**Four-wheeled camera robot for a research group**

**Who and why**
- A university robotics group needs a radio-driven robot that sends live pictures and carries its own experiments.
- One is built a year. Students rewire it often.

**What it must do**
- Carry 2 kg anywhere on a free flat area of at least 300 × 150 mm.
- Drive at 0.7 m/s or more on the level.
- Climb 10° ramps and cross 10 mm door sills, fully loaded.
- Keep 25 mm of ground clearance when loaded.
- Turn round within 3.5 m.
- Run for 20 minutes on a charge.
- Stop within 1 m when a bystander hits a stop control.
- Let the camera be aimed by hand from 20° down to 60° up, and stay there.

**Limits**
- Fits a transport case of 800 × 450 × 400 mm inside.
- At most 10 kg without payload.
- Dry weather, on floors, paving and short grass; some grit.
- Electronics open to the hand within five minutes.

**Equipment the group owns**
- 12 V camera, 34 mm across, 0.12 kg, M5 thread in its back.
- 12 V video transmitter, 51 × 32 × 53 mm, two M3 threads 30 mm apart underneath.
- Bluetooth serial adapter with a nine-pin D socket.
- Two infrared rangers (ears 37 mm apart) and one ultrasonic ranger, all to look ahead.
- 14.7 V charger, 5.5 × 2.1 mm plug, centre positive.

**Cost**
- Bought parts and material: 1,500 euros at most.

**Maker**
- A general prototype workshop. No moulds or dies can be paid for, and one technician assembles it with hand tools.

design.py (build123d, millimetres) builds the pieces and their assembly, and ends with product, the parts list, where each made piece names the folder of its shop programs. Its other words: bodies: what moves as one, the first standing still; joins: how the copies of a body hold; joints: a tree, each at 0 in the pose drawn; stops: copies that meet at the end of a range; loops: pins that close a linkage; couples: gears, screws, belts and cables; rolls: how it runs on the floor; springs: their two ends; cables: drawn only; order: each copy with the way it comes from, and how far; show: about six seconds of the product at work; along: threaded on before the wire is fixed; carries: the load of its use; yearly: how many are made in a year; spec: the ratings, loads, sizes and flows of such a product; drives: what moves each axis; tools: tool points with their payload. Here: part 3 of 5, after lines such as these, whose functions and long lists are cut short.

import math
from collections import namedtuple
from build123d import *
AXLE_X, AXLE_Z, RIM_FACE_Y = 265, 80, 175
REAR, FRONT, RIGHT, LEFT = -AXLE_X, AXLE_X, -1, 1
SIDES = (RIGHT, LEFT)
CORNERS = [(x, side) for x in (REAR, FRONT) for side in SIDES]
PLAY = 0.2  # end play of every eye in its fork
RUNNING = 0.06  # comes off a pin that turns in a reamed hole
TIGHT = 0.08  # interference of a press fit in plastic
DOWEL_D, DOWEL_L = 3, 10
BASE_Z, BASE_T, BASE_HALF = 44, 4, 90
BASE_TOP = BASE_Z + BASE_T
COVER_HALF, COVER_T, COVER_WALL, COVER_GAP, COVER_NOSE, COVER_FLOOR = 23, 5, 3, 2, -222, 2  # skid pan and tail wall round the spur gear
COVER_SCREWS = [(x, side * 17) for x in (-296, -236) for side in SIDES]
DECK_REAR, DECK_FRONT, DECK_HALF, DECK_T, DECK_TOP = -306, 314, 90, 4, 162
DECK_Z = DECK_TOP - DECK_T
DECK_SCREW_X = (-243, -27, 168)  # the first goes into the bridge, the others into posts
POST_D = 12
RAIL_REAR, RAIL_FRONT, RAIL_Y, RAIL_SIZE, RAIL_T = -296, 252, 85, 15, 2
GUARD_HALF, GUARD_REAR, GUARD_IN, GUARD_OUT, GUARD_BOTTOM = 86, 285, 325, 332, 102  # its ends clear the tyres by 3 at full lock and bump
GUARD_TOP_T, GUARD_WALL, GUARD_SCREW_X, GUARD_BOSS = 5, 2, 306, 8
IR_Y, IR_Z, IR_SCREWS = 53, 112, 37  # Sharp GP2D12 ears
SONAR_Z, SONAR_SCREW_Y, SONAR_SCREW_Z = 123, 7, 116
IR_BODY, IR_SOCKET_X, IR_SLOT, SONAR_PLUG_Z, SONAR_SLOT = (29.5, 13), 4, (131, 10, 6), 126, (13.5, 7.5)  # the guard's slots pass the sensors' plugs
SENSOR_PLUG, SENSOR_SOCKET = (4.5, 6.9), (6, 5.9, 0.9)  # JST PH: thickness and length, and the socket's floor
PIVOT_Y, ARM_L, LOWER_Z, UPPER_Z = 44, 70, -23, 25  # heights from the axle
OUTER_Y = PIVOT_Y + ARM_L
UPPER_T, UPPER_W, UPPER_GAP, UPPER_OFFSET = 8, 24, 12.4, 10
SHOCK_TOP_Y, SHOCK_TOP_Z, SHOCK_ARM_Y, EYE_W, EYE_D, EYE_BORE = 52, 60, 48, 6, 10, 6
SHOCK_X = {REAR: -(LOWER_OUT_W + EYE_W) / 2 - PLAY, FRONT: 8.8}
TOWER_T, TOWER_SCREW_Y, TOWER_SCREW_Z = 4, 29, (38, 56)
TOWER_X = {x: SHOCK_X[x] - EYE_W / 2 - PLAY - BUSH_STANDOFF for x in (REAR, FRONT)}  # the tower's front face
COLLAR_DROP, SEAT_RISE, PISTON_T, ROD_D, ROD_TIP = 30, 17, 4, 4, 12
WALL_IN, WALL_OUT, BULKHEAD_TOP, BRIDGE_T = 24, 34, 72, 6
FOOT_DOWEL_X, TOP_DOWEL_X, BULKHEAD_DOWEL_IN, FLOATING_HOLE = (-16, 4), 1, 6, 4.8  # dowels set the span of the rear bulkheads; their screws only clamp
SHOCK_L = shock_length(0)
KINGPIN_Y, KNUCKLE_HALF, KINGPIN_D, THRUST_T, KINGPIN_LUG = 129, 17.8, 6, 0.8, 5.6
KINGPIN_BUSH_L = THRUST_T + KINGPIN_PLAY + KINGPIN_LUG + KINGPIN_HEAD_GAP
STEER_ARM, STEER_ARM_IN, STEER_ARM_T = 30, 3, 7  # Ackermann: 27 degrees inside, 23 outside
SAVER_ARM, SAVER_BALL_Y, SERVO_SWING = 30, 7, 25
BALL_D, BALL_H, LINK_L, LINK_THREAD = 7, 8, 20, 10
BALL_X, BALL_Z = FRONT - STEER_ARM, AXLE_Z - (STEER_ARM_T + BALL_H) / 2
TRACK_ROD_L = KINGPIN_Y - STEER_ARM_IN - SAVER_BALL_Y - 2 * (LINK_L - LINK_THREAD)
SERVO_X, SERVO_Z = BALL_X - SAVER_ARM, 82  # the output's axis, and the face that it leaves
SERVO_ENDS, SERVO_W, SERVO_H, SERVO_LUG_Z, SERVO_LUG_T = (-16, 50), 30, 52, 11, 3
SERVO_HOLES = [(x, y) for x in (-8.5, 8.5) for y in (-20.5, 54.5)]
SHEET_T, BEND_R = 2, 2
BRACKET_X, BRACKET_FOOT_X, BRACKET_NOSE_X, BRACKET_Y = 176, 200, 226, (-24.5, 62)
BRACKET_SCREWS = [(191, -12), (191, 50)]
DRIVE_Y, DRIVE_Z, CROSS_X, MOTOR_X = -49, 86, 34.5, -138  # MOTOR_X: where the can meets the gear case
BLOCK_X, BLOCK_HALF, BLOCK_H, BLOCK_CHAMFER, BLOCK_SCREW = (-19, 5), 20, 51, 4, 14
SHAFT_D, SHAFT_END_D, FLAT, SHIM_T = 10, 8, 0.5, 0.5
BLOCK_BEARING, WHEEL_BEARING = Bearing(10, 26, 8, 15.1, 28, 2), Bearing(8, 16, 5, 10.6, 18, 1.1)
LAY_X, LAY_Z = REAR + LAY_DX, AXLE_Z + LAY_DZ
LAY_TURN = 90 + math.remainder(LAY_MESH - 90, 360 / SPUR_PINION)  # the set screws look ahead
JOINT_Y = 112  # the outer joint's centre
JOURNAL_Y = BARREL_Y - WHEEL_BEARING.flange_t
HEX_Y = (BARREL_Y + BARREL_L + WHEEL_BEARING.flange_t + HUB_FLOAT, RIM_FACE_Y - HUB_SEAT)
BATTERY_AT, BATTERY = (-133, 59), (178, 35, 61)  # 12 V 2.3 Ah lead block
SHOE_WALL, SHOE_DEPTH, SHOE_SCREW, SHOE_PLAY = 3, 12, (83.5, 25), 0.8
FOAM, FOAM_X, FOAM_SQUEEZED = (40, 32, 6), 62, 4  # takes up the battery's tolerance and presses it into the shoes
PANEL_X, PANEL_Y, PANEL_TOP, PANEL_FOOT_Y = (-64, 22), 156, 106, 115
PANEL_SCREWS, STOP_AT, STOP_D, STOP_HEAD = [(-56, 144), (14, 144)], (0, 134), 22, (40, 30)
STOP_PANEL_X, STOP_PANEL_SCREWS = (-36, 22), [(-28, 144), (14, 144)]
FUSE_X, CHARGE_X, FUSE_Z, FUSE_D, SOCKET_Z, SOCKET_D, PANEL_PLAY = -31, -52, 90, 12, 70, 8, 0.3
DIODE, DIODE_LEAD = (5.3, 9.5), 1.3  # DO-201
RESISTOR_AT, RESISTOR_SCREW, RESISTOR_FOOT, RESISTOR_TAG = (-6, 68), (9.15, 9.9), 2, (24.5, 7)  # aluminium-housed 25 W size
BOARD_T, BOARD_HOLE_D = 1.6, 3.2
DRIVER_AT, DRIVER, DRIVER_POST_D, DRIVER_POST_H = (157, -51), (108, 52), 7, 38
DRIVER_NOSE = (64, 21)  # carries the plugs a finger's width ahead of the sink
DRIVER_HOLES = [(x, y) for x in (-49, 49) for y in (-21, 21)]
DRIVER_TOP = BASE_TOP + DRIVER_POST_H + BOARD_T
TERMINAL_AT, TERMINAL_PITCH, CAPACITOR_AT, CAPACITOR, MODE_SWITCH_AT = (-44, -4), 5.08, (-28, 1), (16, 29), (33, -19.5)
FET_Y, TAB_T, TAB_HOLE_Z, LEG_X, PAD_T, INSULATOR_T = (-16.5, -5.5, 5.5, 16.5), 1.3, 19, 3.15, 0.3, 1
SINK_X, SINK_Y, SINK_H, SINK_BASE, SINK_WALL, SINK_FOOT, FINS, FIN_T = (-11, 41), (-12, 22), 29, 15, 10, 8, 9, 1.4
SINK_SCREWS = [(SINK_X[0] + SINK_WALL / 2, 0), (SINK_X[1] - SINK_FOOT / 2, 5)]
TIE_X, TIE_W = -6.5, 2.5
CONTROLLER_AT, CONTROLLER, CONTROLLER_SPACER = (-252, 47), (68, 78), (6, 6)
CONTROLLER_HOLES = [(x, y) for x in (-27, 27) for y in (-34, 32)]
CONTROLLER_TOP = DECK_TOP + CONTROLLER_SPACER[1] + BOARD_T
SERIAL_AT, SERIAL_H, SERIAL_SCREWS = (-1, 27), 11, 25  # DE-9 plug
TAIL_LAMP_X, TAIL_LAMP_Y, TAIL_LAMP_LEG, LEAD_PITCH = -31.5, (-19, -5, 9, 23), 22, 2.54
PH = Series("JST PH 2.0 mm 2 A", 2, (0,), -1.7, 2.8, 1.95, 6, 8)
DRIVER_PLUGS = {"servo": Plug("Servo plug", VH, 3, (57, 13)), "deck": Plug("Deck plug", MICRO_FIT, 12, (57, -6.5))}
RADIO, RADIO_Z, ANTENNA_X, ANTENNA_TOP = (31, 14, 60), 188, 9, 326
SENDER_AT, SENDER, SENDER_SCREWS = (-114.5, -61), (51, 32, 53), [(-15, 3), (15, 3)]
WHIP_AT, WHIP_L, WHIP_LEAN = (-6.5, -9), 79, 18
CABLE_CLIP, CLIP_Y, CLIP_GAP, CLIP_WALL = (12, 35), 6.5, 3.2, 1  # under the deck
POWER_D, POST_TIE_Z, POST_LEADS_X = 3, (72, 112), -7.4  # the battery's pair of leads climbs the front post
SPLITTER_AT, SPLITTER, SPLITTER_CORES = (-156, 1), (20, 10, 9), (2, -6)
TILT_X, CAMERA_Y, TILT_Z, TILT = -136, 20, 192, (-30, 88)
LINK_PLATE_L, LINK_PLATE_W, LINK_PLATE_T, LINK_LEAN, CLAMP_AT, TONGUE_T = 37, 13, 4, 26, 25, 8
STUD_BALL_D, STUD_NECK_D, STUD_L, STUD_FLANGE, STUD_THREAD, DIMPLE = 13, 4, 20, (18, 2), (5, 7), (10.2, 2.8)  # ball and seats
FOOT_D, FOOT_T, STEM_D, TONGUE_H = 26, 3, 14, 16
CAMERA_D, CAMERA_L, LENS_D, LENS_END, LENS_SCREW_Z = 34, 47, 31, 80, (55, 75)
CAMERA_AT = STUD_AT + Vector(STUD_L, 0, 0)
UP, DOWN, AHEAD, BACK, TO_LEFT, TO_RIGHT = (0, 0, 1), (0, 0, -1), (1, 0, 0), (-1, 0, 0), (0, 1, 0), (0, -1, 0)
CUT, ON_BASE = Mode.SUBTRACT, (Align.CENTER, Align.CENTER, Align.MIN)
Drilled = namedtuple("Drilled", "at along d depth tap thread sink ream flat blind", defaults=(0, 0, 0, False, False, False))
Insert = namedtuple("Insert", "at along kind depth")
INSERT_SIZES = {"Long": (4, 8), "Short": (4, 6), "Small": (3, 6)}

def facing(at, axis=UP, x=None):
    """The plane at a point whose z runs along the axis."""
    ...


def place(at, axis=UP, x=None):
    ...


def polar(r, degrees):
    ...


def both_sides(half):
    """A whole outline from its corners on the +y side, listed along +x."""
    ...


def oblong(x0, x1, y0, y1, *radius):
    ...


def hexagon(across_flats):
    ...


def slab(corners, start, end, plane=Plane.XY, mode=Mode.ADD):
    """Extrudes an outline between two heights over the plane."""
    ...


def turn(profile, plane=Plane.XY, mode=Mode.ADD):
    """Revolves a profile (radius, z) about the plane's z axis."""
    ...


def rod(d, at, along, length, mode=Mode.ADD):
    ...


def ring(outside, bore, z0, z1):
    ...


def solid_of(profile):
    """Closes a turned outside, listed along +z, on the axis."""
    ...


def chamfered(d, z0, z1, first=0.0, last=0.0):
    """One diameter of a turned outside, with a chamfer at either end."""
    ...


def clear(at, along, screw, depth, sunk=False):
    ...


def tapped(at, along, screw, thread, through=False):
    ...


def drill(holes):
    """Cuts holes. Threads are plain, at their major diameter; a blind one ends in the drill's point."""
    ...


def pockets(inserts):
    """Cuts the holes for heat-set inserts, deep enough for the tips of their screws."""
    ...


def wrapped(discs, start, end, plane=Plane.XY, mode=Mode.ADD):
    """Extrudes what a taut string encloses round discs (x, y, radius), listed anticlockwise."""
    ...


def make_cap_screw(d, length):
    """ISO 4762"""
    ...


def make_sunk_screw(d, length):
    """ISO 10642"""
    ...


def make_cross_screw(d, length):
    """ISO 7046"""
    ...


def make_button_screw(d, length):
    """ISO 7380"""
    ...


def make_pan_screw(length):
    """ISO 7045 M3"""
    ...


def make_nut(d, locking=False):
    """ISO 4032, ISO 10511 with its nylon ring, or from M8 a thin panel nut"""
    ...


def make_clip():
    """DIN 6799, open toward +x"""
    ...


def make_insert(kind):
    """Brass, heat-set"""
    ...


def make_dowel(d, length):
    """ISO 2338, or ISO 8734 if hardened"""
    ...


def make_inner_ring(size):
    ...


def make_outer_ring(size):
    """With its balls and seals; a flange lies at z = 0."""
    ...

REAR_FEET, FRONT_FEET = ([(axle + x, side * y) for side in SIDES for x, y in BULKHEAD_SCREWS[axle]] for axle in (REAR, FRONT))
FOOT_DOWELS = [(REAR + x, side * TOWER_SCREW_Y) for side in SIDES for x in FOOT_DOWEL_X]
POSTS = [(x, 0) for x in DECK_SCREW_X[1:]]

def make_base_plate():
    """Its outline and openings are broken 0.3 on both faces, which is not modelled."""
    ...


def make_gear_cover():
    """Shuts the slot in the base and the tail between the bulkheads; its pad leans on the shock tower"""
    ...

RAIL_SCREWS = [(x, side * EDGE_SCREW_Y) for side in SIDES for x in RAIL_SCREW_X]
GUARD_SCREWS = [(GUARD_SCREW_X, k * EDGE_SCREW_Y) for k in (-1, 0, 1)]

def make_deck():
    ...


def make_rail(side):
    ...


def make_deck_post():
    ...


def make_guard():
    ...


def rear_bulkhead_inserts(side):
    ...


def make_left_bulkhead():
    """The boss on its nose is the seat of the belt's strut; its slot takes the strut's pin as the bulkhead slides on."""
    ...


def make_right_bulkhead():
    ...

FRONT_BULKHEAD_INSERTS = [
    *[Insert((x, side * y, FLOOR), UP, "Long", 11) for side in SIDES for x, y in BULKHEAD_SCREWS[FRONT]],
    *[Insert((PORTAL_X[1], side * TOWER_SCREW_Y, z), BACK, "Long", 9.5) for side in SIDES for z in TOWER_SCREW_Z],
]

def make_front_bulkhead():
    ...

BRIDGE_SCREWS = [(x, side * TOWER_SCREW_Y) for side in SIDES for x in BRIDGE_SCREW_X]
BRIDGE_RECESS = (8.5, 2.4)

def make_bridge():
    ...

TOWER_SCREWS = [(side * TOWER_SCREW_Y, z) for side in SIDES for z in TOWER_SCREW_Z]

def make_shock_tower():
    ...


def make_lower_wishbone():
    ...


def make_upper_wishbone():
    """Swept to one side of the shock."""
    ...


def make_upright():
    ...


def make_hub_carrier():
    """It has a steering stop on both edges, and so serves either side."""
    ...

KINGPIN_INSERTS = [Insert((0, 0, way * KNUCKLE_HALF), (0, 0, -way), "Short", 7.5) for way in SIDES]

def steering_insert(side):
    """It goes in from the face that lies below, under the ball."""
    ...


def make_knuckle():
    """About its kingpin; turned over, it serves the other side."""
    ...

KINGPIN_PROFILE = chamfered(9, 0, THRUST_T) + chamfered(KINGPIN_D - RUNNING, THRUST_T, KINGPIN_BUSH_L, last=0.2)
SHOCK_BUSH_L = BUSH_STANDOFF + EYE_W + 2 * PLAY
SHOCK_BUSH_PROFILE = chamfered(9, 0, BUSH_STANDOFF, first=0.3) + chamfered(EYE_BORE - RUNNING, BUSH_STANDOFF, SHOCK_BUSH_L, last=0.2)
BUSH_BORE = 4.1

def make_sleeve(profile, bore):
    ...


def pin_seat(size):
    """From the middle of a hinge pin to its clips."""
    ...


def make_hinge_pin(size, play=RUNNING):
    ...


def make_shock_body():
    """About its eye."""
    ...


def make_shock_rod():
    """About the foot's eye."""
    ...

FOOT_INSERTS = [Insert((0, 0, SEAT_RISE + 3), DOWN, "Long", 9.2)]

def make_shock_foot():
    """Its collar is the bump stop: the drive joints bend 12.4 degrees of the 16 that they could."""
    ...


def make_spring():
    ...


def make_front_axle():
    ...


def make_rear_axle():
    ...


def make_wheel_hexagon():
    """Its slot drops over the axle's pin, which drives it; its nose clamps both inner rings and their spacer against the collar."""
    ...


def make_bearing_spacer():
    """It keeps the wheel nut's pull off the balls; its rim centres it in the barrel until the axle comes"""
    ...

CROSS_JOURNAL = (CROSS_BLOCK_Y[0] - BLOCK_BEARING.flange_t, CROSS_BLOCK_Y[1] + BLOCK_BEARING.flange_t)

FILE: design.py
# ---------------------------------------------------------------- steering
BRACKET_TOP = SERVO_Z + SERVO_LUG_Z
SERVO_FEET = [(SERVO_X + x, y) for x, y in SERVO_HOLES]
BRACKET_WINDOW = oblong(SERVO_X - SERVO_W / 2 - 0.3, SERVO_X + SERVO_W / 2 + 0.3, SERVO_ENDS[0] - 0.3, SERVO_ENDS[1] + 0.3, 1)
BRACKET_HOLES = [clear((*at, BRACKET_TOP), DOWN, 3, SHEET_T) for at in SERVO_FEET] + [clear((*at, BASE_TOP), UP, 4, SHEET_T) for at in BRACKET_SCREWS]


def make_servo_bracket():
    x, out = BRACKET_X + SHEET_T, BEND_R + SHEET_T
    with BuildPart() as bracket:
        slab([(BRACKET_FOOT_X, BASE_TOP), (BRACKET_X, BASE_TOP, out), (BRACKET_X, BRACKET_TOP, out), (BRACKET_NOSE_X, BRACKET_TOP), (BRACKET_NOSE_X, BRACKET_TOP - SHEET_T),
              (x, BRACKET_TOP - SHEET_T, BEND_R), (x, BASE_TOP + SHEET_T, BEND_R), (BRACKET_FOOT_X, BASE_TOP + SHEET_T)], -BRACKET_Y[1], -BRACKET_Y[0], Plane.XZ)
        slab(BRACKET_WINDOW, BRACKET_TOP - SHEET_T, BRACKET_TOP, mode=CUT)
        drill(BRACKET_HOLES)
    return bracket.part


def make_servo_case():
    """Head down, about its output."""
    half = SERVO_W / 2
    with BuildPart() as case:
        slab(oblong(-half, half, *SERVO_ENDS, 2), 0, SERVO_H)
        slab(oblong(-half + 1, half - 1, SERVO_ENDS[0] - 8.5, SERVO_ENDS[1] + 8.5, 2), SERVO_LUG_Z, SERVO_LUG_Z + SERVO_LUG_T)
        rod(16, (0, 0, 0), DOWN, 2)
        rod(7, (0, SERVO_ENDS[0], SERVO_H - 7), TO_RIGHT, 2)  # lead outlet
        rod(8 + RUNNING, (0, 0, -2), UP, 10, CUT)
        rod(13, (0, 0, 4), UP, 4.2, CUT)
        drill([clear((*at, SERVO_LUG_Z), UP, 3, SERVO_LUG_T) for at in SERVO_HOLES])
    return case.part


SPLINE_END, SAVER_TOP = -9, -3

def make_servo_output():
    with BuildPart() as output:
        turn(solid_of([*chamfered(8, SPLINE_END, 4.1), *chamfered(12.5, 4.1, 8.1)]))
        slab(oblong(3, 4, -4, 4), SPLINE_END, SAVER_TOP + 0.5, mode=CUT)
        rod(3, (0, 0, SPLINE_END), UP, 9, CUT)
    return output.part


SAVER_ARM_Z = BALL_Z - BALL_H / 2 - SERVO_Z
SAVER_UNDER = SAVER_ARM_Z - 6
SAVER_HOLES = [tapped((SAVER_ARM, side * SAVER_BALL_Y, SAVER_ARM_Z), DOWN, 3, SAVER_ARM_Z - SAVER_UNDER, through=True) for side in SIDES]


def make_servo_saver():
    with BuildPart() as saver:
        wrapped([(0, 0, 10), (SAVER_ARM, -SAVER_BALL_Y, 4.5), (SAVER_ARM, SAVER_BALL_Y, 4.5)], SAVER_UNDER, SAVER_ARM_Z)
        turn(solid_of([*chamfered(17, SAVER_ARM_Z, SAVER_ARM_Z + 1), *chamfered(20, SAVER_ARM_Z + 1, SAVER_TOP - 1), *chamfered(17, SAVER_TOP - 1, SAVER_TOP)]))  # hub in its spring collar
        rod(8, (0, 0, SAVER_TOP), DOWN, SAVER_TOP - SPLINE_END, CUT)
        slab(oblong(3, 5, -4, 4), SPLINE_END, SAVER_TOP)
        drill([clear((0, 0, SAVER_UNDER), UP, 3, SPLINE_END - SAVER_UNDER)])
        drill(SAVER_HOLES)
    return saver.part


def make_link_ball():
    with BuildPart() as ball:
        Sphere(BALL_D / 2)
        rod(4.4, (0, 0, -BALL_H / 2), UP, BALL_H)
        rod(3.1, (0, 0, -BALL_H / 2), UP, BALL_H, CUT)
    return ball.part


def make_link_socket():
    """Its shank runs along +x."""
    with BuildPart() as socket:
        wrapped([(0, 0, 5.5), (8, 0, 2.5)], -1.9, 1.9)
        turn(solid_of([(1.8, 5), (3.4, 9), (3.4, LINK_L)]), facing((0, 0, 0), AHEAD))
        Sphere(BALL_D / 2 + 0.03, mode=CUT)
        rod(4, (LINK_L, 0, 0), BACK, LINK_THREAD + 1.5, CUT)
    return socket.part


TRACK_ROD_PROFILE = chamfered(4, 0, TRACK_ROD_L, 0.5, 0.5)
TRACK_ROD_THREAD = LINK_THREAD + 5


def make_track_rod():
    with BuildPart() as link:
        turn(solid_of(TRACK_ROD_PROFILE))
    return link.part


# ---------------------------------------------------------------- supply
BATTERY_TABS = [(68, -9), (68, 9)]
TAB_Z = BATTERY[2] + 6


def make_battery():
    long, wide, high = BATTERY
    with BuildPart() as battery:
        slab(oblong(-long / 2, long / 2, -wide / 2, wide / 2, 2), 0, high)
        slab(oblong(-long / 2 + 14, 58, -11, 11, 2), high - 0.5, high, mode=CUT)
        for x, y in BATTERY_TABS:  # 4.8 mm tabs
            slab([(x - 6, high), (x - 6, TAB_Z + 0.4), (x + 3, TAB_Z + 0.4), (x + 3, TAB_Z - 0.4), (x - 5.2, TAB_Z - 0.4), (x - 5.2, high)], -y - 2.4, -y + 2.4, Plane.XZ)
    return battery.part


def make_foam_pad():
    with BuildPart() as pad:
        Box(*FOAM, align=ON_BASE)
    return pad.part


SHOE_INSERTS = [Insert((SHOE_SCREW[0], side * SHOE_SCREW[1], 0), UP, "Long", 11) for side in SIDES]


def make_battery_shoe():
    """About the battery's middle; one caps each end."""
    end, half, high = BATTERY[0] / 2 + SHOE_PLAY, BATTERY[1] / 2 + SHOE_PLAY, FOAM_SQUEEZED + BATTERY[2]
    with BuildPart() as shoe:
        slab(oblong(end - SHOE_DEPTH, end + SHOE_WALL, -half - SHOE_WALL, half + SHOE_WALL, 2), 0, high + SHOE_WALL)
        wrapped([(SHOE_SCREW[0], side * SHOE_SCREW[1], 4.8) for side in SIDES], 0, 17)
        slab(oblong(0, end, -half, half), 0, high, mode=CUT)
        slab(oblong(-10, 10, 12, high - 10, 5), end, end + SHOE_WALL, Plane.YZ, CUT)
        pockets(SHOE_INSERTS)
    return shoe.part


RESISTOR_FEET = [(RESISTOR_AT[0] + way * RESISTOR_SCREW[0], RESISTOR_AT[1] + way * RESISTOR_SCREW[1]) for way in SIDES]
PANEL_HOLES = [
    *[clear((*at, BASE_TOP), UP, 4, SHEET_T) for at in PANEL_SCREWS],
    *[clear((x, PANEL_Y, z), TO_RIGHT, 3, SHEET_T) for x, z in RESISTOR_FEET],
    *[Drilled((x, PANEL_Y, z), TO_RIGHT, d + PANEL_PLAY, SHEET_T) for x, z, d in ((FUSE_X, FUSE_Z, FUSE_D), (CHARGE_X, FUSE_Z, FUSE_D), (CHARGE_X, SOCKET_Z, SOCKET_D))],
    Drilled((*STOP_AT, PANEL_TOP), DOWN, STOP_D + PANEL_PLAY, SHEET_T),
]
STOP_PANEL_HOLES = [
    *[clear((*at, BASE_TOP), UP, 4, SHEET_T) for at in STOP_PANEL_SCREWS],
    *[clear((x, PANEL_Y, z), TO_RIGHT, 3, SHEET_T) for x, z in RESISTOR_FEET],
    PANEL_HOLES[-1],
]


def make_panel(ends, holes):
    """A channel, open toward the middle of the robot."""
    inner, out, low, high = PANEL_Y - SHEET_T, BEND_R + SHEET_T, BASE_TOP + SHEET_T, PANEL_TOP - SHEET_T
    with BuildPart() as panel:
        slab([(PANEL_FOOT_Y, BASE_TOP), (PANEL_Y, BASE_TOP, out), (PANEL_Y, PANEL_TOP, out), (PANEL_FOOT_Y, PANEL_TOP), (PANEL_FOOT_Y, high), (inner, high, BEND_R), (inner, low, BEND_R), (PANEL_FOOT_Y, low)], *ends, Plane.YZ)
        drill(holes)
    return panel.part


def make_switch_panel():
    """Stop button on top; both fuses, charging socket and brake resistor on the wall."""
    return make_panel(PANEL_X, PANEL_HOLES)


def make_stop_panel():
    """Second stop button on top, and its brake resistor on the wall."""
    return make_panel(STOP_PANEL_X, STOP_PANEL_HOLES)


SWITCH_TAB, SWITCH_THREAD, SWITCH_TOP, FUSE_TAB, SOCKET_BACK = (6.5, -35), -12, 12, -42, -13
FUSE_TAB_AT, FUSE_TAB_SIZE, FUSE_WIRED, SOCKET_POLE = 3, (4.8, 0.8), PANEL_Y - SHEET_T + FUSE_TAB + 2, 1.5


def make_main_switch():
    """The stop button's body, about the panel's top. Its tabs: supply, driver, brake."""
    with BuildPart() as switch:
        turn(solid_of([*chamfered(20, -28, SWITCH_THREAD, first=1), *chamfered(STOP_D, SWITCH_THREAD, 0, first=0.5), *chamfered(29, 0, 5, last=1), *chamfered(23, 5, SWITCH_TOP, last=0.5)]))
        for x in (k * SWITCH_TAB[0] for k in (-1, 0, 1)):
            slab(oblong(x - 0.4, x + 0.4, -3.2, 3.2), SWITCH_TAB[1], -28)
    return switch.part


def make_stop_button():
    """The mushroom head, as it stands released."""
    r, top = STOP_HEAD[0] / 2, STOP_HEAD[1]
    with BuildPart() as head:
        turn(solid_of([(8, SWITCH_TOP), (8, top - 12), (r, top - 12, 1), (r, top - 3, 3), (8, top, 30), (0, top)]))
    return head.part


def make_charging_socket():
    """5.5 x 2.1 barrel socket; z runs out through the panel."""
    with BuildPart() as socket:
        turn(solid_of([*chamfered(6.5, SOCKET_BACK, -8), *chamfered(SOCKET_D, -8, 0), *chamfered(10, 0, 2, last=0.4)]))
        turn(ring(5.7, 2, -8, 2), mode=CUT)
    return socket.part


def make_brake_resistor():
    (x, y), (reach, high) = RESISTOR_SCREW, RESISTOR_TAG
    with BuildPart() as resistor:
        slab([(-6, 0), (6, 0), (6, 14, 4), (-6, 14, 4)], -13.5, 13.5, Plane.YZ)
        for way in SIDES:
            slab(oblong(way * (x - 4.35), way * (x + 4.35), way * 4, way * (y + 3.8), 1), 0, RESISTOR_FOOT)
        rod(2.5, (-reach, 0, high), AHEAD, 2 * reach)
        drill([Drilled((way * x, way * y, 0), UP, 3.2, RESISTOR_FOOT) for way in SIDES])
    return resistor.part


def make_fuse_holder():
    wide, thick = FUSE_TAB_SIZE
    with BuildPart() as holder:
        turn(solid_of([*chamfered(13, -34, -3, first=2), *chamfered(17, -3, 0), *chamfered(FUSE_D, 0, 7), *chamfered(11, 7, 15, last=1)]))
        for way in SIDES:
            slab(oblong(-wide / 2, wide / 2, way * FUSE_TAB_AT - thick / 2, way * FUSE_TAB_AT + thick / 2), FUSE_TAB, -34)
    return holder.part


def make_charge_diode():
    """About its anode's end on the socket's centre pin; the cathode's lead is bent up to the tab of the small fuse."""
    reach, rise = PANEL_Y + SOCKET_BACK - FUSE_WIRED, FUSE_Z - FUSE_TAB_AT - FUSE_TAB_SIZE[1] / 2 - SOCKET_Z - SOCKET_POLE
    with BuildPart() as diode:
        with BuildLine() as wire:
            FilletPolyline((0, 0, 0), (0, -reach, 0), (0, -reach, rise), radius=3)
        with BuildSketch(Plane.XZ) as section:
            Circle(DIODE_LEAD / 2)
        sweep(section.sketch, wire.line)
        rod(DIODE[0], (0, (DIODE[1] - reach) / 2, 0), TO_RIGHT, DIODE[1])
    return diode.part


# ---------------------------------------------------------------- boards and what stands on them
LEAD_HOLE_D, POST_HOLE_D = 0.9, 1.7  # for the lamps' legs, and for the square posts of the servo's header
TAIL_LAMP_PADS = [(TAIL_LAMP_X, y + way * LEAD_PITCH / 2) for y in TAIL_LAMP_Y for way in SIDES]
SERIAL_POST_HOLES = [tapped((way * SERIAL_SCREWS / 2, 0, 0), UP, 3, 6) for way in SIDES]
SERIAL_FEET = [(SERIAL_AT[0] + hole.at[0], SERIAL_AT[1]) for hole in SERIAL_POST_HOLES]


DRIVER_EDGE = both_sides([(-DRIVER[0] / 2, DRIVER[1] / 2), (DRIVER[0] / 2, DRIVER[1] / 2), DRIVER_NOSE])
CONTROLLER_EDGE = both_sides([(way * CONTROLLER[0] / 2, CONTROLLER[1] / 2) for way in SIDES])


def make_board(edge, screws, leads, lead_d):
    with BuildPart() as board:
        slab(edge, 0, BOARD_T)
        drill([Drilled((*at, 0), UP, BOARD_HOLE_D, BOARD_T) for at in screws] + [Drilled((*at, 0), UP, lead_d, BOARD_T) for at in leads])
    return board.part


def make_driver_board():
    servo = DRIVER_PLUGS["servo"]
    return make_board(DRIVER_EDGE, DRIVER_HOLES + SINK_SCREWS, [(servo.at[0] + x, servo.at[1] + y) for x, y in contacts(servo)], POST_HOLE_D)


def make_controller_board():
    return make_board(CONTROLLER_EDGE, CONTROLLER_HOLES + SERIAL_FEET, TAIL_LAMP_PADS, LEAD_HOLE_D)


DRIVER_POST_PROFILE = chamfered(DRIVER_POST_D, 0, DRIVER_POST_H, 0.3, 0.3)
DRIVER_POST_HOLES = [tapped((0, 0, 0), UP, 3, 9), tapped((0, 0, DRIVER_POST_H), DOWN, 3, 9)]
BOARD_SPACER_PROFILE = chamfered(CONTROLLER_SPACER[0], 0, CONTROLLER_SPACER[1], 0.2, 0.2)


def make_driver_post():
    with BuildPart() as post:
        turn(solid_of(DRIVER_POST_PROFILE))
        drill(DRIVER_POST_HOLES)
    return post.part


SINK_HOLES = [tapped((*at, 0), UP, 3, 7.5) for at in SINK_SCREWS]
SINK_WALL_HOLES = [tapped((SINK_X[0], y, TAB_HOLE_Z), AHEAD, 3, 6.5) for y in FET_Y]
SINK_ROOM = (SINK_X[0] + SINK_WALL, SINK_X[1] - SINK_FOOT, 6)
FIN_PITCH = (SINK_X[1] - SINK_ROOM[0]) / FINS
FIN_GAPS = [(SINK_ROOM[0] + k * FIN_PITCH, SINK_ROOM[0] + (k + 1) * FIN_PITCH - FIN_T) for k in range(FINS)]
SINK_EDGE = [(SINK_X[0], -SINK_Y[1]), (SINK_ROOM[0], -SINK_Y[1]), (SINK_ROOM[0], SINK_Y[0], 6.5), (SINK_X[1], SINK_Y[0]), (SINK_X[1], SINK_Y[1]), (SINK_X[0], SINK_Y[1])]


def make_heat_sink():
    """In the driver's coordinates: the transistors are screwed to its end wall, and it spans the small parts."""
    with BuildPart() as sink:
        slab(SINK_EDGE, 0, SINK_H)
        slab(oblong(*SINK_ROOM[:2], -SINK_Y[1], SINK_Y[1]), 0, SINK_ROOM[2], mode=CUT)
        for gap in FIN_GAPS:
            slab(oblong(*gap, -SINK_Y[1], SINK_Y[1]), SINK_BASE, SINK_H, mode=CUT)
        drill(SINK_HOLES + SINK_WALL_HOLES)
    return sink.part


def make_transistor():
    """TO-220, about the back of its tab on the board; it looks along -x."""
    with BuildPart() as fet:
        slab(oblong(-TAB_T, 0, -5, 5), TAB_HOLE_Z - 12.8, TAB_HOLE_Z + 2.8)
        slab(oblong(-4.5, 0, -5, 5), TAB_HOLE_Z - 12.8, TAB_HOLE_Z - 3.6)
        for y in (k * LEAD_PITCH for k in (-1, 0, 1)):
            slab(oblong(-LEG_X - 0.25, -LEG_X + 0.25, y - 0.7, y + 0.7), 0, TAB_HOLE_Z - 12.8)
        rod(3.7, (0, 0, TAB_HOLE_Z), BACK, TAB_T, CUT)
    return fet.part


def make_thermal_pad():
    with BuildPart() as pad:
        slab(oblong(-5.3, 5.3, TAB_HOLE_Z - 13.5, TAB_HOLE_Z + 3.5), 0, PAD_T, Plane.YZ)
        rod(3.1, (0, 0, TAB_HOLE_Z), AHEAD, PAD_T, CUT)
    return pad.part


INSULATOR_PROFILE = chamfered(3.6, 0.1 - TAB_T, 0) + chamfered(6, 0, INSULATOR_T)


TERMINAL_WAYS, TERMINAL_ENTRY = [(k - 1.5) * TERMINAL_PITCH for k in range(4)], 5.5


def make_terminal():
    """Wires enter from -x."""
    half = 2 * TERMINAL_PITCH
    with BuildPart() as block:
        slab([(-5, 0), (5, 0), (5, 9), (3, 15), (-3, 15), (-5, 9)], -half, half, Plane.XZ)
        for y in TERMINAL_WAYS:
            rod(3.6, (-5, y, TERMINAL_ENTRY), AHEAD, 4, CUT)
            rod(3.6, (0, y, 15), DOWN, 2.5, CUT)
    return block.part


CAPACITOR_LEADS = 35


def make_capacitor():
    """Axial, lying along y."""
    d, long = CAPACITOR
    with BuildPart() as can:
        turn(solid_of([(d / 2 - 2, 0.4), (d / 2 - 2, 0), (d / 2, 0, 0.8), (d / 2, 2), (d / 2 - 0.5, 3), (d / 2, 4), (d / 2, long, 0.8), (d / 2 - 2, long)]), facing((0, -long / 2, d / 2), TO_LEFT))
        rod(0.8, (0, -CAPACITOR_LEADS / 2, d / 2), TO_LEFT, CAPACITOR_LEADS)
        for way in SIDES:
            rod(1, (0, way * CAPACITOR_LEADS / 2, 0), UP, d / 2 + 0.6)
    return can.part


def make_mode_switch():
    with BuildPart() as switch:
        slab(oblong(-6, 6, -4.8, 4.8), 0, 5.5)
        for x in ((k - 1.5) * LEAD_PITCH for k in range(4)):
            slab(oblong(x - 0.7, x + 0.7, -2.5, 0.5), 4.5, 5.5, mode=CUT)
            slab(oblong(x - 0.7, x + 0.7, 0.5, 2.2), 5.5, 6.5)
    return switch.part


def make_cable_tie():
    """Round the driver and its sink, in the driver's coordinates."""
    half, r = DRIVER[1] / 2, 0.02
    corners = [(-half, -BOARD_T), (half, -BOARD_T), (half, 0), (SINK_Y[1], SINK_H), (-SINK_Y[1], SINK_H), (-half, 0)]
    with BuildPart() as tie:
        wrapped([(*at, r + 1) for at in corners], 0, TIE_W, Plane.YZ)
        slab(oblong(-half - 1, -SINK_Y[1] - 1, SINK_H - 7, SINK_H - 2.5, 0.6), -0.8, TIE_W + 0.8, Plane.YZ)
        slab([(0.5 - half, SINK_H - 3), (1.5 - half, SINK_H - 3), (2.5 - half, SINK_H + 12), (1.5 - half, SINK_H + 12)], 0, TIE_W, Plane.YZ)
        wrapped([(*at, r) for at in corners], -1, TIE_W + 1, Plane.YZ, CUT)
    return tie.part


def make_post_tie():
    """Round the front post and the battery's two leads"""
    discs = [(0, 0, POST_D / 2 + 0.02), *[(POST_LEADS_X, way * POWER_D / 2, POWER_D / 2) for way in (1, -1)]]
    with BuildPart() as tie:
        wrapped([(x, y, r + 1) for x, y, r in discs], 0, TIE_W)
        slab(oblong(-2.3, 2.3, POST_D / 2, POST_D / 2 + 4, 0.6), -0.8, TIE_W + 0.8)
        wrapped(discs, -1, TIE_W + 1, mode=CUT)
    return tie.part


def make_cable_clip(size):
    """Stuck on by its face at z = 0, and open toward +y"""
    (wide, long), t = size, CLIP_WALL
    low = -t - CLIP_GAP
    with BuildPart() as clip:
        slab([(0, 0), (long, 0), (long, -t), (t, -t), (t, low), (long - 2, low), (long - 1, -2 * t), (long, low), (long, low - t), (0, low - t)], -wide / 2, wide / 2, Plane.YZ)
    return clip.part


def make_lead_splitter():
    """Parts the camera's cable: the video lead turns back, and the two supply cores run through"""
    long, wide, high = SPLITTER
    with BuildPart() as body:
        slab(oblong(-wide / 2, wide / 2, -high, 0, 1.5), -long / 2, long / 2, Plane.YZ)
        rod(3, (-long / 2, *SPLITTER_CORES), AHEAD, long, CUT)
    return body.part


def contacts(plug):
    """From pin 1 on, about the middle of the pads."""
    count = plug.ways // len(plug.series.rows)
    return [(x, (k - (count - 1) / 2) * plug.series.pitch) for x in plug.series.rows for k in range(count)]


def make_plug(size):
    """The keyed header and the plug that pulls out of it are drawn as one"""
    series, end = size.series, contacts(size)[-1][1]
    half, inner = end + series.margin, end + series.pitch / 2 + 0.3
    with BuildPart() as plug:
        slab(oblong(series.back, series.front, -half, half), 0, series.header)
        slab(oblong(series.rows[0] - 1.7, series.rows[-1] + 1.7, -inner, inner), series.header, series.high)
        slab(oblong(series.rows[-1], series.front, -1.5, 1.5), series.header, series.high - 1)  # latch or key
        for at in contacts(size):
            rod(1.8, (*at, series.high), DOWN, 1, CUT)
    return plug.part


def d_shell(long, wide):
    return [(-long / 2, wide / 2, 2), (1.4 - long / 2, -wide / 2, 2), (long / 2 - 1.4, -wide / 2, 2), (long / 2, wide / 2, 2)]


def make_serial_plug():
    with BuildPart() as plug:
        slab(oblong(-9.6, 9.6, -5.3, 5.3, 2), 0, SERIAL_H - 1)
        slab(oblong(-15.4, 15.4, -6.25, 6.25, 1), SERIAL_H - 1, SERIAL_H)
        slab(d_shell(18.6, 9.2), SERIAL_H, SERIAL_H + 6)
        slab(d_shell(17.6, 8.3), SERIAL_H, SERIAL_H + 6, mode=CUT)
        for way in SIDES:
            slab(hexagon(4.7), 0, SERIAL_H + 4.8, facing((way * SERIAL_SCREWS / 2, 0, 0), UP, TO_LEFT))
        drill(SERIAL_POST_HOLES)
    return plug.part


RADIO_JACK, JACK_BOOT = (-RADIO[0] / 2 - 7, 0, 23), 14
SEAM = 0.3


def make_radio():
    long, wide, high = RADIO
    half, nose = long / 2, RADIO_Z - CONTROLLER_TOP - SERIAL_H
    with BuildPart() as radio:
        slab([(-half, 0), (half, 0), (half, high), (-3, high), (-half, high - 11)], -wide / 2, wide / 2, Plane.XZ)
        chamfer(radio.edges().filter_by(Axis.Y, reverse=True).filter_by_position(Axis.Z, 1, high), 1.5)
        for way in SIDES:
            slab([(half + 1, 8), (half - 6, 12), (half - 6, 31), (half + 1, 37)], way * (wide / 2 - 3.5), way * wide / 2, Plane.XZ, CUT)  # finger scoops
        slab(oblong(-9.5, 3, 12, 39, 1), wide / 2 - 0.4, wide / 2, Plane.XZ, CUT)
        for k in range(4):
            rod(1, (-6 + 3 * k, -wide / 2, 5), TO_LEFT, 0.6, CUT)  # status lights
        slab(d_shell(17.6 + TIGHT / 2, 8.3 + TIGHT / 2), -nose, 0)
        rod(5, RADIO_JACK, AHEAD, 8)
        rod(3.6, Vector(RADIO_JACK) + Vector(2, 0, 0), DOWN, JACK_BOOT)  # the angled supply plug
        for way in SIDES:
            slab(oblong(way * (half - SEAM), way * half, -SEAM / 2, SEAM / 2), 27 * (way < 0), high, mode=CUT)  # seam of the shell's halves
    return radio.part


SMA_H = 11


def make_antenna_socket():
    with BuildPart() as socket:
        turn(solid_of([*chamfered(5.5, 0, 4), *chamfered(6.4, 4, SMA_H, last=0.5)]))
        slab(hexagon(6.5), 5, SMA_H - 1)
    return socket.part


def make_antenna():
    long = ANTENNA_TOP - RADIO_Z - RADIO[2] - SMA_H
    with BuildPart() as antenna:
        turn(solid_of([(3.4, 0), (4, 1), (4, 18), (3.6, 19), (3.2, long, 2.5), (0.5, long)]))
    return antenna.part


def make_lamp():
    """LED 5"""
    with BuildPart() as lamp:
        turn(solid_of([(2.9, 0), (2.9, 1), (2.5, 1), (2.5, 8.6, 2.4), (0.05, 8.6)]))
        for way in SIDES:
            slab(oblong(way * 1, way * 1.5, -0.25, 0.25), -4, 0)
    return lamp.part


def make_tail_lamp():
    """About its pads: the legs rise and run back along -x."""
    rise = 1.5
    with BuildPart() as lamp:
        turn(solid_of([(2.9, 0), (2.9, 1), (2.5, 1), (2.5, 8.6, 2.4), (0.05, 8.6)]), facing((-TAIL_LAMP_LEG, 0, rise), BACK))
        for y in (way * LEAD_PITCH / 2 for way in SIDES):
            slab([(-TAIL_LAMP_LEG, rise + 0.3), (0.3, rise + 0.3), (0.3, -BOARD_T - 1), (-0.3, -BOARD_T - 1), (-0.3, rise - 0.3), (-TAIL_LAMP_LEG, rise - 0.3)], -y - 0.3, -y + 0.3, Plane.XZ)
    return lamp.part


IR_SOCKET, SONAR_SOCKET = facing((0, IR_BODY[1] / 2, IR_SOCKET_X), TO_LEFT), facing((0, SONAR_PLUG_Z - SONAR_Z, 0), DOWN)


def plug_outline(ways, grow=0.0):
    half, thick = ways * PH.pitch / 2 + 0.9 + grow, SENSOR_PLUG[0] / 2 + grow
    return oblong(-half, half, -thick, thick)


def sensor_contacts(ways):
    return [(k - (ways - 1) / 2) * PH.pitch for k in range(ways)]


def sensor_socket(ways, plane):
    """A JST PH socket that grips its plug"""
    thick, long, floor = SENSOR_SOCKET
    half = ways * PH.pitch / 2 + 2
    slab(oblong(-half, half, -thick / 2, thick / 2), 0, long, plane)
    slab(plug_outline(ways, -TIGHT / 4), floor, long, plane, CUT)


def make_sensor_plug(ways):
    """JST PHR, about the foot of its socket"""
    floor = SENSOR_SOCKET[2]
    with BuildPart() as plug:
        slab(plug_outline(ways), floor, floor + SENSOR_PLUG[1])
        for x in sensor_contacts(ways):
            rod(1.5, (x, 0, floor + SENSOR_PLUG[1]), DOWN, 1, CUT)
    return plug.part


def make_infrared_ranger():
    """z looks ahead; the socket stands on its upper edge."""
    long, high = (size / 2 for size in IR_BODY)
    with BuildPart() as ranger:
        wrapped([(way * IR_SCREWS / 2, 0, 3.75) for way in SIDES], 0, 1.5)
        slab(oblong(-long, long, -high, high, 0.5), 0, 7)
        slab(oblong(-long, long, -4.2, 4.2, 0.5), 7, 11.5)
        sensor_socket(3, IR_SOCKET)
        rod(6, (-10, 0, 11.5), DOWN, 0.8, CUT)
        slab(oblong(-2, 13, -3, 3, 2), 10.7, 11.5, mode=CUT)
        drill([clear((way * IR_SCREWS / 2, 0, 0), UP, 3, 1.5) for way in SIDES])
    return ranger.part


SONAR_T = 3.6


def make_sonar():
    """z looks ahead."""
    with BuildPart() as sonar:
        slab(oblong(-26, 26, -11, 9, 1), 0, SONAR_T)
        for way in SIDES:
            turn(solid_of([(6, SONAR_T), (6, 19), (5, 19), (5, 18)]), facing((way * 18, 0, 0)))
        rod(5, (0, 2, SONAR_T), UP, 10)  # light sensor
        sensor_socket(4, SONAR_SOCKET)
        drill([clear((way * SONAR_SCREW_Y, SONAR_SCREW_Z - SONAR_Z, 0), UP, 3, SONAR_T) for way in SIDES])
    return sonar.part


SENDER_JACKS = [(-SENDER[0] / 2 - 3, 6, 41), (-SENDER[0] / 2 - 3, 6, 29)]


def make_transmitter():
    long, wide, high = SENDER
    with BuildPart() as seam:  # round the lid
        slab(oblong(-long, long, 0, 2 * high), wide / 2 - 3, wide / 2 - 3 + SEAM, Plane.XZ)
        slab([(SEAM - long / 2, 0), (long / 2 - SEAM, 0), (long / 2 - SEAM, high - SEAM, 1.5), (SEAM - long / 2, high - SEAM, 1.5)], 0, wide, Plane.XZ, CUT)
    with BuildPart() as case:
        Box(long, wide, high, align=ON_BASE)
        fillet(case.edges().filter_by_position(Axis.Z, 1, high), 1.8)
        add(seam.part, mode=CUT)
        for x in (-20, -15.5, 15.5, 20):
            for y in (-6, 4):
                slab(oblong(x - 1, x + 1, y, y + 7), high - 1.5, high, mode=CUT)  # top vents
        for z in (8, 12, 16):
            for y in (-10, 1):
                slab(oblong(y, y + 9, z, z + 2), long / 2 - 1.5, long / 2, Plane.YZ, CUT)  # side vents
        slab(oblong(-10, 20, 2.5, high - 2.5, 1.5), wide / 2 - 0.3, wide / 2, Plane.XZ, CUT)  # label recess
        slab(oblong(-20, -13, 13, 24), wide / 2 - 2, wide / 2, Plane.XZ, CUT)  # channel switches
        for k in range(4):
            slab(oblong(-18 + 1.5 * (k % 2), -16 + 1.5 * (k % 2), 14 + 2.5 * k, 15.5 + 2.5 * k), wide / 2 - 2, wide / 2 - 0.3, Plane.XZ)
        for way in SIDES:
            rod(2.6, (way * (long / 2 - 3.2), -wide / 2, 3), TO_LEFT, 1, CUT)  # case screws
        for at in SENDER_JACKS:
            rod(6, at, AHEAD, 4)
        rod(4, (long / 2, wide / 2 - 5, 33), AHEAD, 2.5)
        rod(5, (*WHIP_AT, high), DOWN, 4, CUT)
        drill([tapped((*at, 0), UP, 3, 7.5) for at in SENDER_SCREWS])
    return case.part


def make_whip():
    lean = facing((0, 0, 0), (-math.sin(math.radians(WHIP_LEAN)), 0, math.cos(math.radians(WHIP_LEAN))), TO_LEFT)
    with BuildPart() as whip:
        rod(5, (0, 0, -4), UP, 4.6)
        turn(solid_of([(1.6, 0), (1.6, 20), (2.2, 20), (2.2, 49), (1.6, 49), (1.6, WHIP_L - 12), (2.7, WHIP_L - 11), (2.7, WHIP_L, 2), (0.5, WHIP_L)]), lean)
    return whip.part


# ---------------------------------------------------------------- camera
FOOT_H = TILT_Z - DECK_TOP + LINK_PLATE_W / 2
CAMERA_FOOT_PROFILE = [*chamfered(FOOT_D, 0, FOOT_T, 0.3, 1), *chamfered(STEM_D, FOOT_T, FOOT_H, last=1)]
CAMERA_FOOT_HOLES = [tapped((0, 0, 0), UP, 5, 10), clear((0, TONGUE_T / 2, TILT_Z - DECK_TOP), TO_RIGHT, 3, TONGUE_T)]


def make_camera_foot():
    with BuildPart() as foot:
        turn(solid_of(CAMERA_FOOT_PROFILE))
        for way in SIDES:
            slab(oblong(-STEM_D, STEM_D, way * TONGUE_T / 2, way * STEM_D), FOOT_H - TONGUE_H, FOOT_H, mode=CUT)
        drill(CAMERA_FOOT_HOLES)
    return foot.part


LINK_PLATE_EDGE = [(x, 0, LINK_PLATE_W / 2) for x in (0, LINK_PLATE_L)]
LINK_PLATE_HOLES = [clear((x, 0, 0), UP, 3, LINK_PLATE_T) for x in (0, CLAMP_AT)]
LINK_PLATE_DIMPLE = Drilled((LINK_PLATE_L, 0, 0), UP, *DIMPLE, flat=True)


def make_camera_plate():
    """The ball bears on the rim of its seat: at a friction of 0.15, 400 N at the wing nut hold 0.65 Nm, and the camera asks 0.07."""
    with BuildPart() as plate:
        wrapped(LINK_PLATE_EDGE, 0, LINK_PLATE_T)
        drill([*LINK_PLATE_HOLES, LINK_PLATE_DIMPLE])
    return plate.part


STUD_NECK_Z = math.sqrt(STUD_BALL_D**2 - STUD_NECK_D**2) / 2
STUD_PROFILE = [*chamfered(STUD_NECK_D, STUD_NECK_Z, STUD_L - STUD_FLANGE[1]), *chamfered(STUD_FLANGE[0], STUD_L - STUD_FLANGE[1], STUD_L), *chamfered(STUD_THREAD[0], STUD_L, STUD_L + STUD_THREAD[1], last=0.6)]
STUD_RELIEF, STUD_FILLET = (3.8, 1.5), 1


def make_ball_stud():
    with BuildPart() as stud:
        Sphere(STUD_BALL_D / 2)
        turn(solid_of(STUD_PROFILE))
        fillet(stud.edges().filter_by(GeomType.CIRCLE).filter_by(lambda edge: abs(edge.radius - STUD_NECK_D / 2) < 0.01), STUD_FILLET)
        turn(ring(STUD_THREAD[0], STUD_RELIEF[0], STUD_L, STUD_L + STUD_RELIEF[1]), mode=CUT)
    return stud.part


CAMERA_GLAND, LENS_SCREW_D, LENS_SCREW_L = (2, 12.5, -1), 2, 1.2
LENS_SEAT = [(LENS_D / 2 - wall, LENS_END - deep) for wall, deep in ((1.5, 10), (1, 10), (1, 12))]
LENS_SCREWS = [Drilled((0, LENS_D / 2, z), TO_RIGHT, LENS_SCREW_D, LENS_SCREW_L, LENS_SCREW_D, LENS_SCREW_L) for z in LENS_SCREW_Z]


def make_camera():
    """z looks ahead from its back, y is up."""
    r, lens = CAMERA_D / 2, LENS_D / 2
    with BuildPart() as camera:
        turn(solid_of([(r - 1.5, 0), (r, 1.5), (r, 9), (r - 0.4, 9.3), (r, 9.6), (r, CAMERA_L - 1), (lens, CAMERA_L + 1), (lens, LENS_END - 1), (lens - 1.5, LENS_END - 1), *LENS_SEAT]))
        rod(5, CAMERA_GLAND, UP, 2)
        rod(STUD_THREAD[0], (0, 0, 0), UP, STUD_THREAD[1] + 1.5, CUT)
        rod(2, (-r, -6, CAMERA_L - 4), AHEAD, 2.2, CUT)
        drill(LENS_SCREWS)
    return camera.part


def make_lens():
    r = LENS_D / 2
    with BuildPart() as lens:
        turn([(0, LENS_END - 12), *LENS_SEAT[::-1], (r - 1.5, LENS_END - 1), (r, LENS_END - 1), (r - 0.5, LENS_END + 1), (r - 3, LENS_END + 1), (7, LENS_END - 3), (3.5, LENS_END - 2), (0, LENS_END - 1.7)])
    return lens.part


def make_lens_screw():
    with BuildPart() as screw:
        turn(solid_of([*chamfered(LENS_SCREW_D, -LENS_SCREW_L, 3), *chamfered(4.2, 3, 6.5, last=0.4)]))
    return screw.part


# ---------------------------------------------------------------- places
def outward(axle, side, y, z=0.0, way=1):
    """On an axle, z pointing outward (or inward)."""
    return place((axle, side * y, AXLE_Z + z), (0, side * way, 0))


def arm_place(axle, side, z, swept=1):
    return place((axle, side * PIVOT_Y, AXLE_Z + z), (0, 0, side * swept), (swept, 0, 0))


def shock_eyes(axle, side):
    x = axle + SHOCK_X[axle]
    return Vector(x, side * (PIVOT_Y + SHOCK_ARM_Y), AXLE_Z + LOWER_Z), Vector(x, side * SHOCK_TOP_Y, AXLE_Z + SHOCK_TOP_Z)


def shock_way(axle, side):
    low, high = shock_eyes(axle, side)
    return (high - low).normalized()


def on_shock(axle, side, rise):
    return place(shock_eyes(axle, side)[0] + shock_way(axle, side) * rise, shock_way(axle, side))


def hinge_pins(axle, side):
    """Size and middle of a corner's pins: lower inner, lower outer, shock, upper inner, upper outer."""
    at = lambda x, y, z: Vector(axle + x, side * y, AXLE_Z + z)
    shock = ("long", at(-EYE_W / 2 - PLAY, PIVOT_Y + SHOCK_ARM_Y, LOWER_Z)) if axle == REAR else ("middle", at(0, PIVOT_Y + SHOCK_ARM_Y, LOWER_Z))
    return [("long", at(0, PIVOT_Y, LOWER_Z)), ("middle", at(0, OUTER_Y, LOWER_Z)), shock, ("short", at(UPPER_OFFSET * (1 if axle == REAR else -1), PIVOT_Y, UPPER_Z)), ("short", at(0, OUTER_Y, UPPER_Z))]


PINS = [pin for corner in CORNERS for pin in hinge_pins(*corner)]
MOTOR = place((MOTOR_X, DRIVE_Y, DRIVE_Z), AHEAD)
APEX = Vector(CROSS_X, DRIVE_Y, DRIVE_Z)
ON_DIFF = place((REAR, 0, AXLE_Z), TO_LEFT)
ON_LAY = place((LAY_X, 0, LAY_Z), TO_LEFT) * Rot(0, 0, -LAY_TURN)
ON_CROSS = place((CROSS_X, 0, DRIVE_Z), TO_LEFT, BACK)
ON_BEVEL = place((0, DRIVE_Y, DRIVE_Z), AHEAD)
ON_DRIVER, ON_CONTROLLER = Pos(*DRIVER_AT, DRIVER_TOP), Pos(*CONTROLLER_AT, CONTROLLER_TOP)
ON_RADIO = Pos(CONTROLLER_AT[0] + SERIAL_AT[0], CONTROLLER_AT[1] + SERIAL_AT[1], RADIO_Z)
ON_SERVO, ON_CAMERA, ON_SENDER = Pos(SERVO_X, 0, SERVO_Z), place(CAMERA_AT, AHEAD), Pos(*SENDER_AT, DECK_TOP)

BLOCK_BEARINGS = [place((BLOCK_X[0] - BLOCK_BEARING.flange_t, DRIVE_Y, DRIVE_Z), AHEAD), place((BLOCK_X[1] + BLOCK_BEARING.flange_t, DRIVE_Y, DRIVE_Z), BACK),
                  place((CROSS_X, CROSS_JOURNAL[0], DRIVE_Z), TO_LEFT), place((CROSS_X, CROSS_JOURNAL[1], DRIVE_Z), TO_RIGHT)]
WHEEL_BEARINGS = [at for axle, side in CORNERS for at in (outward(axle, side, JOURNAL_Y), outward(axle, side, HEX_Y[0], way=-1))]
CROSSES = [Vector(REAR, side * y, AXLE_Z) for side in SIDES for y in (PIVOT_Y, JOINT_Y)]
BALLS = [(Vector(BALL_X, side * y, BALL_Z), side * way) for side in SIDES for y, way in ((SAVER_BALL_Y, 1), (KINGPIN_Y - STEER_ARM_IN, -1))]
ON_STOP, ON_RESISTOR = Pos(*STOP_AT, PANEL_TOP), place((RESISTOR_AT[0], PANEL_Y - SHEET_T, RESISTOR_AT[1]), TO_RIGHT)
BOTH_EDGES = [Pos(0, 0, 0), Rot(0, 0, 180)]  # left, and turned half round to the right
ON_RANGERS, ON_SONAR = [place((GUARD_OUT, side * IR_Y, IR_Z), AHEAD) for side in SIDES], place((GUARD_OUT, 0, SONAR_Z), AHEAD)
RANGER_PLUGS, SONAR_PLUG = [at * Location(IR_SOCKET) for at in ON_RANGERS], ON_SONAR * Location(SONAR_SOCKET)
KNUCKLES = [place((FRONT, side * KINGPIN_Y, AXLE_Z), (0, 0, side)) for side in SIDES]
SHOES = [Pos(*BATTERY_AT, BASE_TOP) * Rot(0, 0, angle) for angle in (180, 0)]
INSERT_HOSTS = [
    *[(f"{hand} bulkhead-1", Pos(REAR, 0, AXLE_Z), rear_bulkhead_inserts(side)) for hand, side in (("Right", RIGHT), ("Left", LEFT))],
    ("Front bulkhead-1", Pos(FRONT, 0, AXLE_Z), FRONT_BULKHEAD_INSERTS),
    *[(f"Knuckle-{k + 1}", KNUCKLES[k], [*KINGPIN_INSERTS, steering_insert(side)]) for k, side in enumerate(SIDES)],
    *[(f"Shock foot-{k}", on_shock(*corner, 0), FOOT_INSERTS) for k, corner in enumerate(CORNERS, 1)],
    *[(f"Battery shoe-{k}", at, SHOE_INSERTS) for k, at in enumerate(SHOES, 1)],
]
INSERTS = {kind: [(host, at * place(i.at, -Vector(i.along))) for host, at, inserts in INSERT_HOSTS for i in inserts if i.kind == kind] for kind in INSERT_SIZES}


def set_screw(on, shaft_d, z, length, angle=90, flat=FLAT):
    """Its tip bears on the shaft."""
    return on * place((*polar(shaft_d / 2 - flat + length, angle), z), (*polar(1, angle), 0), UP)


def from_below(places, z=BASE_Z):
    return [place((*at, z), DOWN) for at in places]


def each(places, piece):
    return [at * piece for at in places]


if __name__ == "__main__":
    sunk_m4, button_m5, pan_m3, nut_m3 = make_sunk_screw(4, 14), make_button_screw(5, 12), make_pan_screw(8), make_nut(3, locking=True)
    rear, front, dowel = CORNERS[:2], CORNERS[2:], make_dowel(DOWEL_D, DOWEL_L)
    assembly = Compound(children=[
        Pos(0, 0, BASE_Z) * make_base_plate(),  # Base plate-1
        Pos(0, 0, 0) * make_gear_cover(),  # Gear cover-1
        *each(from_below(COVER_SCREWS, BASE_Z - COVER_T), make_sunk_screw(3, 10)),  # Cover screw
        Pos(0, 0, DECK_Z) * make_deck(),  # Deck-1
        Pos(0, 0, DECK_Z) * make_rail(RIGHT),  # Right rail-1
        Pos(0, 0, DECK_Z) * make_rail(LEFT),  # Left rail-1
        Pos(0, 0, 0) * make_guard(),  # Front guard-1
        *each([Pos(*at, BASE_TOP) for at in POSTS], make_deck_post()),  # Deck post
        *each(from_below(POSTS), make_sunk_screw(5, 14)),  # Post screw
        *each([Pos(*at, DECK_TOP) for at in POSTS], make_cross_screw(5, 14)),  # Deck screw
        Pos(DECK_SCREW_X[0], 0, DECK_TOP) * make_cross_screw(5, 10),  # Bridge screw-1
        *each([Pos(*at, DECK_TOP) for at in RAIL_SCREWS], make_cross_screw(3, 12)),  # Edge screw
        *each([Pos(*at, DECK_TOP) for at in GUARD_SCREWS], make_cross_screw(3, 14)),  # Guard screw
        *each(from_below(RAIL_SCREWS, DECK_Z - RAIL_T) + from_below(GUARD_SCREWS, DECK_Z - GUARD_TOP_T), nut_m3),  # Edge nut
        # axles
        Pos(REAR, 0, AXLE_Z) * make_right_bulkhead(),  # Right bulkhead-1
        Pos(REAR, 0, AXLE_Z) * make_left_bulkhead(),  # Left bulkhead-1
        Pos(FRONT, 0, AXLE_Z) * make_front_bulkhead(),  # Front bulkhead-1
        Pos(REAR, 0, AXLE_Z + BULKHEAD_TOP) * make_bridge(),  # Bridge-1
        *each(from_below(FRONT_FEET), sunk_m4),  # Bulkhead screw
        *each(from_below(REAR_FEET) + [Pos(REAR + x, y, DECK_Z - BRIDGE_RECESS[1]) for x, y in BRIDGE_SCREWS], make_button_screw(4, 12)),  # Axle screw
        *each([Pos(*at, BASE_Z) for at in FOOT_DOWELS] + [Pos(REAR + TOP_DOWEL_X, side * TOWER_SCREW_Y, AXLE_Z + BULKHEAD_TOP - BULKHEAD_DOWEL_IN) for side in SIDES], dowel),  # Bulkhead dowel
        *each([place((x + TOWER_X[x] - TOWER_T, 0, AXLE_Z), AHEAD) for x in (REAR, FRONT)], make_shock_tower()),  # Shock tower
        *each([place((x + TOWER_X[x] - TOWER_T * (x == REAR), y, AXLE_Z + z), (x, 0, 0)) for x in (REAR, FRONT) for y, z in TOWER_SCREWS], make_cap_screw(4, 12)),  # Tower screw
        *each([arm_place(*c, LOWER_Z) for c in CORNERS], make_lower_wishbone()),  # Lower wishbone
        *each([arm_place(x, side, UPPER_Z, x / AXLE_X) for x, side in CORNERS], make_upper_wishbone()),  # Upper wishbone
        *each([place((x, side * OUTER_Y, AXLE_Z), UP, (side, 0, 0)) for x, side in rear], make_upright()),  # Upright
        *each([place((x, side * OUTER_Y, AXLE_Z), UP, (side, 0, 0)) for x, side in front], make_hub_carrier()),  # Hub carrier
        *each(KNUCKLES, make_knuckle()),  # Knuckle
        *each([place((x, side * KINGPIN_Y, AXLE_Z + way * KNUCKLE_HALF), (0, 0, way)) for x, side in front for way in SIDES], make_sleeve(KINGPIN_PROFILE, BUSH_BORE)),  # Kingpin bush
        *each([place((x, side * KINGPIN_Y, AXLE_Z + way * (KNUCKLE_HALF + KINGPIN_BUSH_L)), (0, 0, way)) for x, side in front for way in SIDES], make_button_screw(4, 12)),  # Kingpin screw
        *each([place(at, AHEAD) for size, at in PINS if size == "long"], make_hinge_pin("long")),  # Long hinge pin
        *each([place(at, AHEAD) for size, at in PINS if size == "middle"], make_hinge_pin("middle")),  # Middle hinge pin
        *each([place(at, AHEAD) for size, at in PINS if size == "short"], make_hinge_pin("short")),  # Short hinge pin
        *each([place(at + Vector(way * pin_seat(size), 0, 0), (way, 0, 0), DOWN) for size, at in PINS for way in SIDES], make_clip()),  # Clip
        *each([on_shock(*c, SHOCK_L) for c in CORNERS], make_shock_body()),  # Shock body
        *each([on_shock(*c, 0) for c in CORNERS], make_shock_rod()),  # Shock rod
        *each([on_shock(*c, 0) for c in CORNERS], make_shock_foot()),  # Shock foot
        *each([on_shock(*c, SEAT_RISE) for c in rear], make_spring()),  # Rear spring
        *each([on_shock(*c, SEAT_RISE) for c in front], make_spring()),  # Front spring
        *each([place((x + TOWER_X[x], side * SHOCK_TOP_Y, AXLE_Z + SHOCK_TOP_Z), AHEAD) for x, side in CORNERS], make_sleeve(SHOCK_BUSH_PROFILE, BUSH_BORE)),  # Shock bush
        *each([place((x + TOWER_X[x] + SHOCK_BUSH_L, side * SHOCK_TOP_Y, AXLE_Z + SHOCK_TOP_Z), AHEAD) for x, side in CORNERS], make_button_screw(4, 25)),  # Shock screw
        *each([place((x + TOWER_X[x] - TOWER_T, side * SHOCK_TOP_Y, AXLE_Z + SHOCK_TOP_Z), BACK) for x, side in CORNERS], make_nut(4, locking=True)),  # Shock nut
        *each([at for host, at in INSERTS["Long"]], make_insert("Long")),  # Long insert
        *each([at for host, at in INSERTS["Short"]], make_insert("Short")),  # Short insert
        *each([at for host, at in INSERTS["Small"]], make_insert("Small")),  # Small insert
        # wheels
        *each(WHEEL_BEARINGS, make_inner_ring(WHEEL_BEARING)),  # Wheel bearing inner
        *each(WHEEL_BEARINGS, make_outer_ring(WHEEL_BEARING)),  # Wheel bearing outer
        *each([outward(*c, JOURNAL_Y + WHEEL_BEARING.width) for c in CORNERS], make_bearing_spacer()),  # Bearing spacer
        *each([outward(*c, JOINT_Y) for c in rear], make_rear_axle()),  # Rear stub axle
        *each([outward(*c, JOINT_Y) for c in front], make_front_axle()),  # Front stub axle
        *each([outward(*c, HEX_Y[0]) for c in CORNERS], make_wheel_hexagon()),  # Wheel hexagon
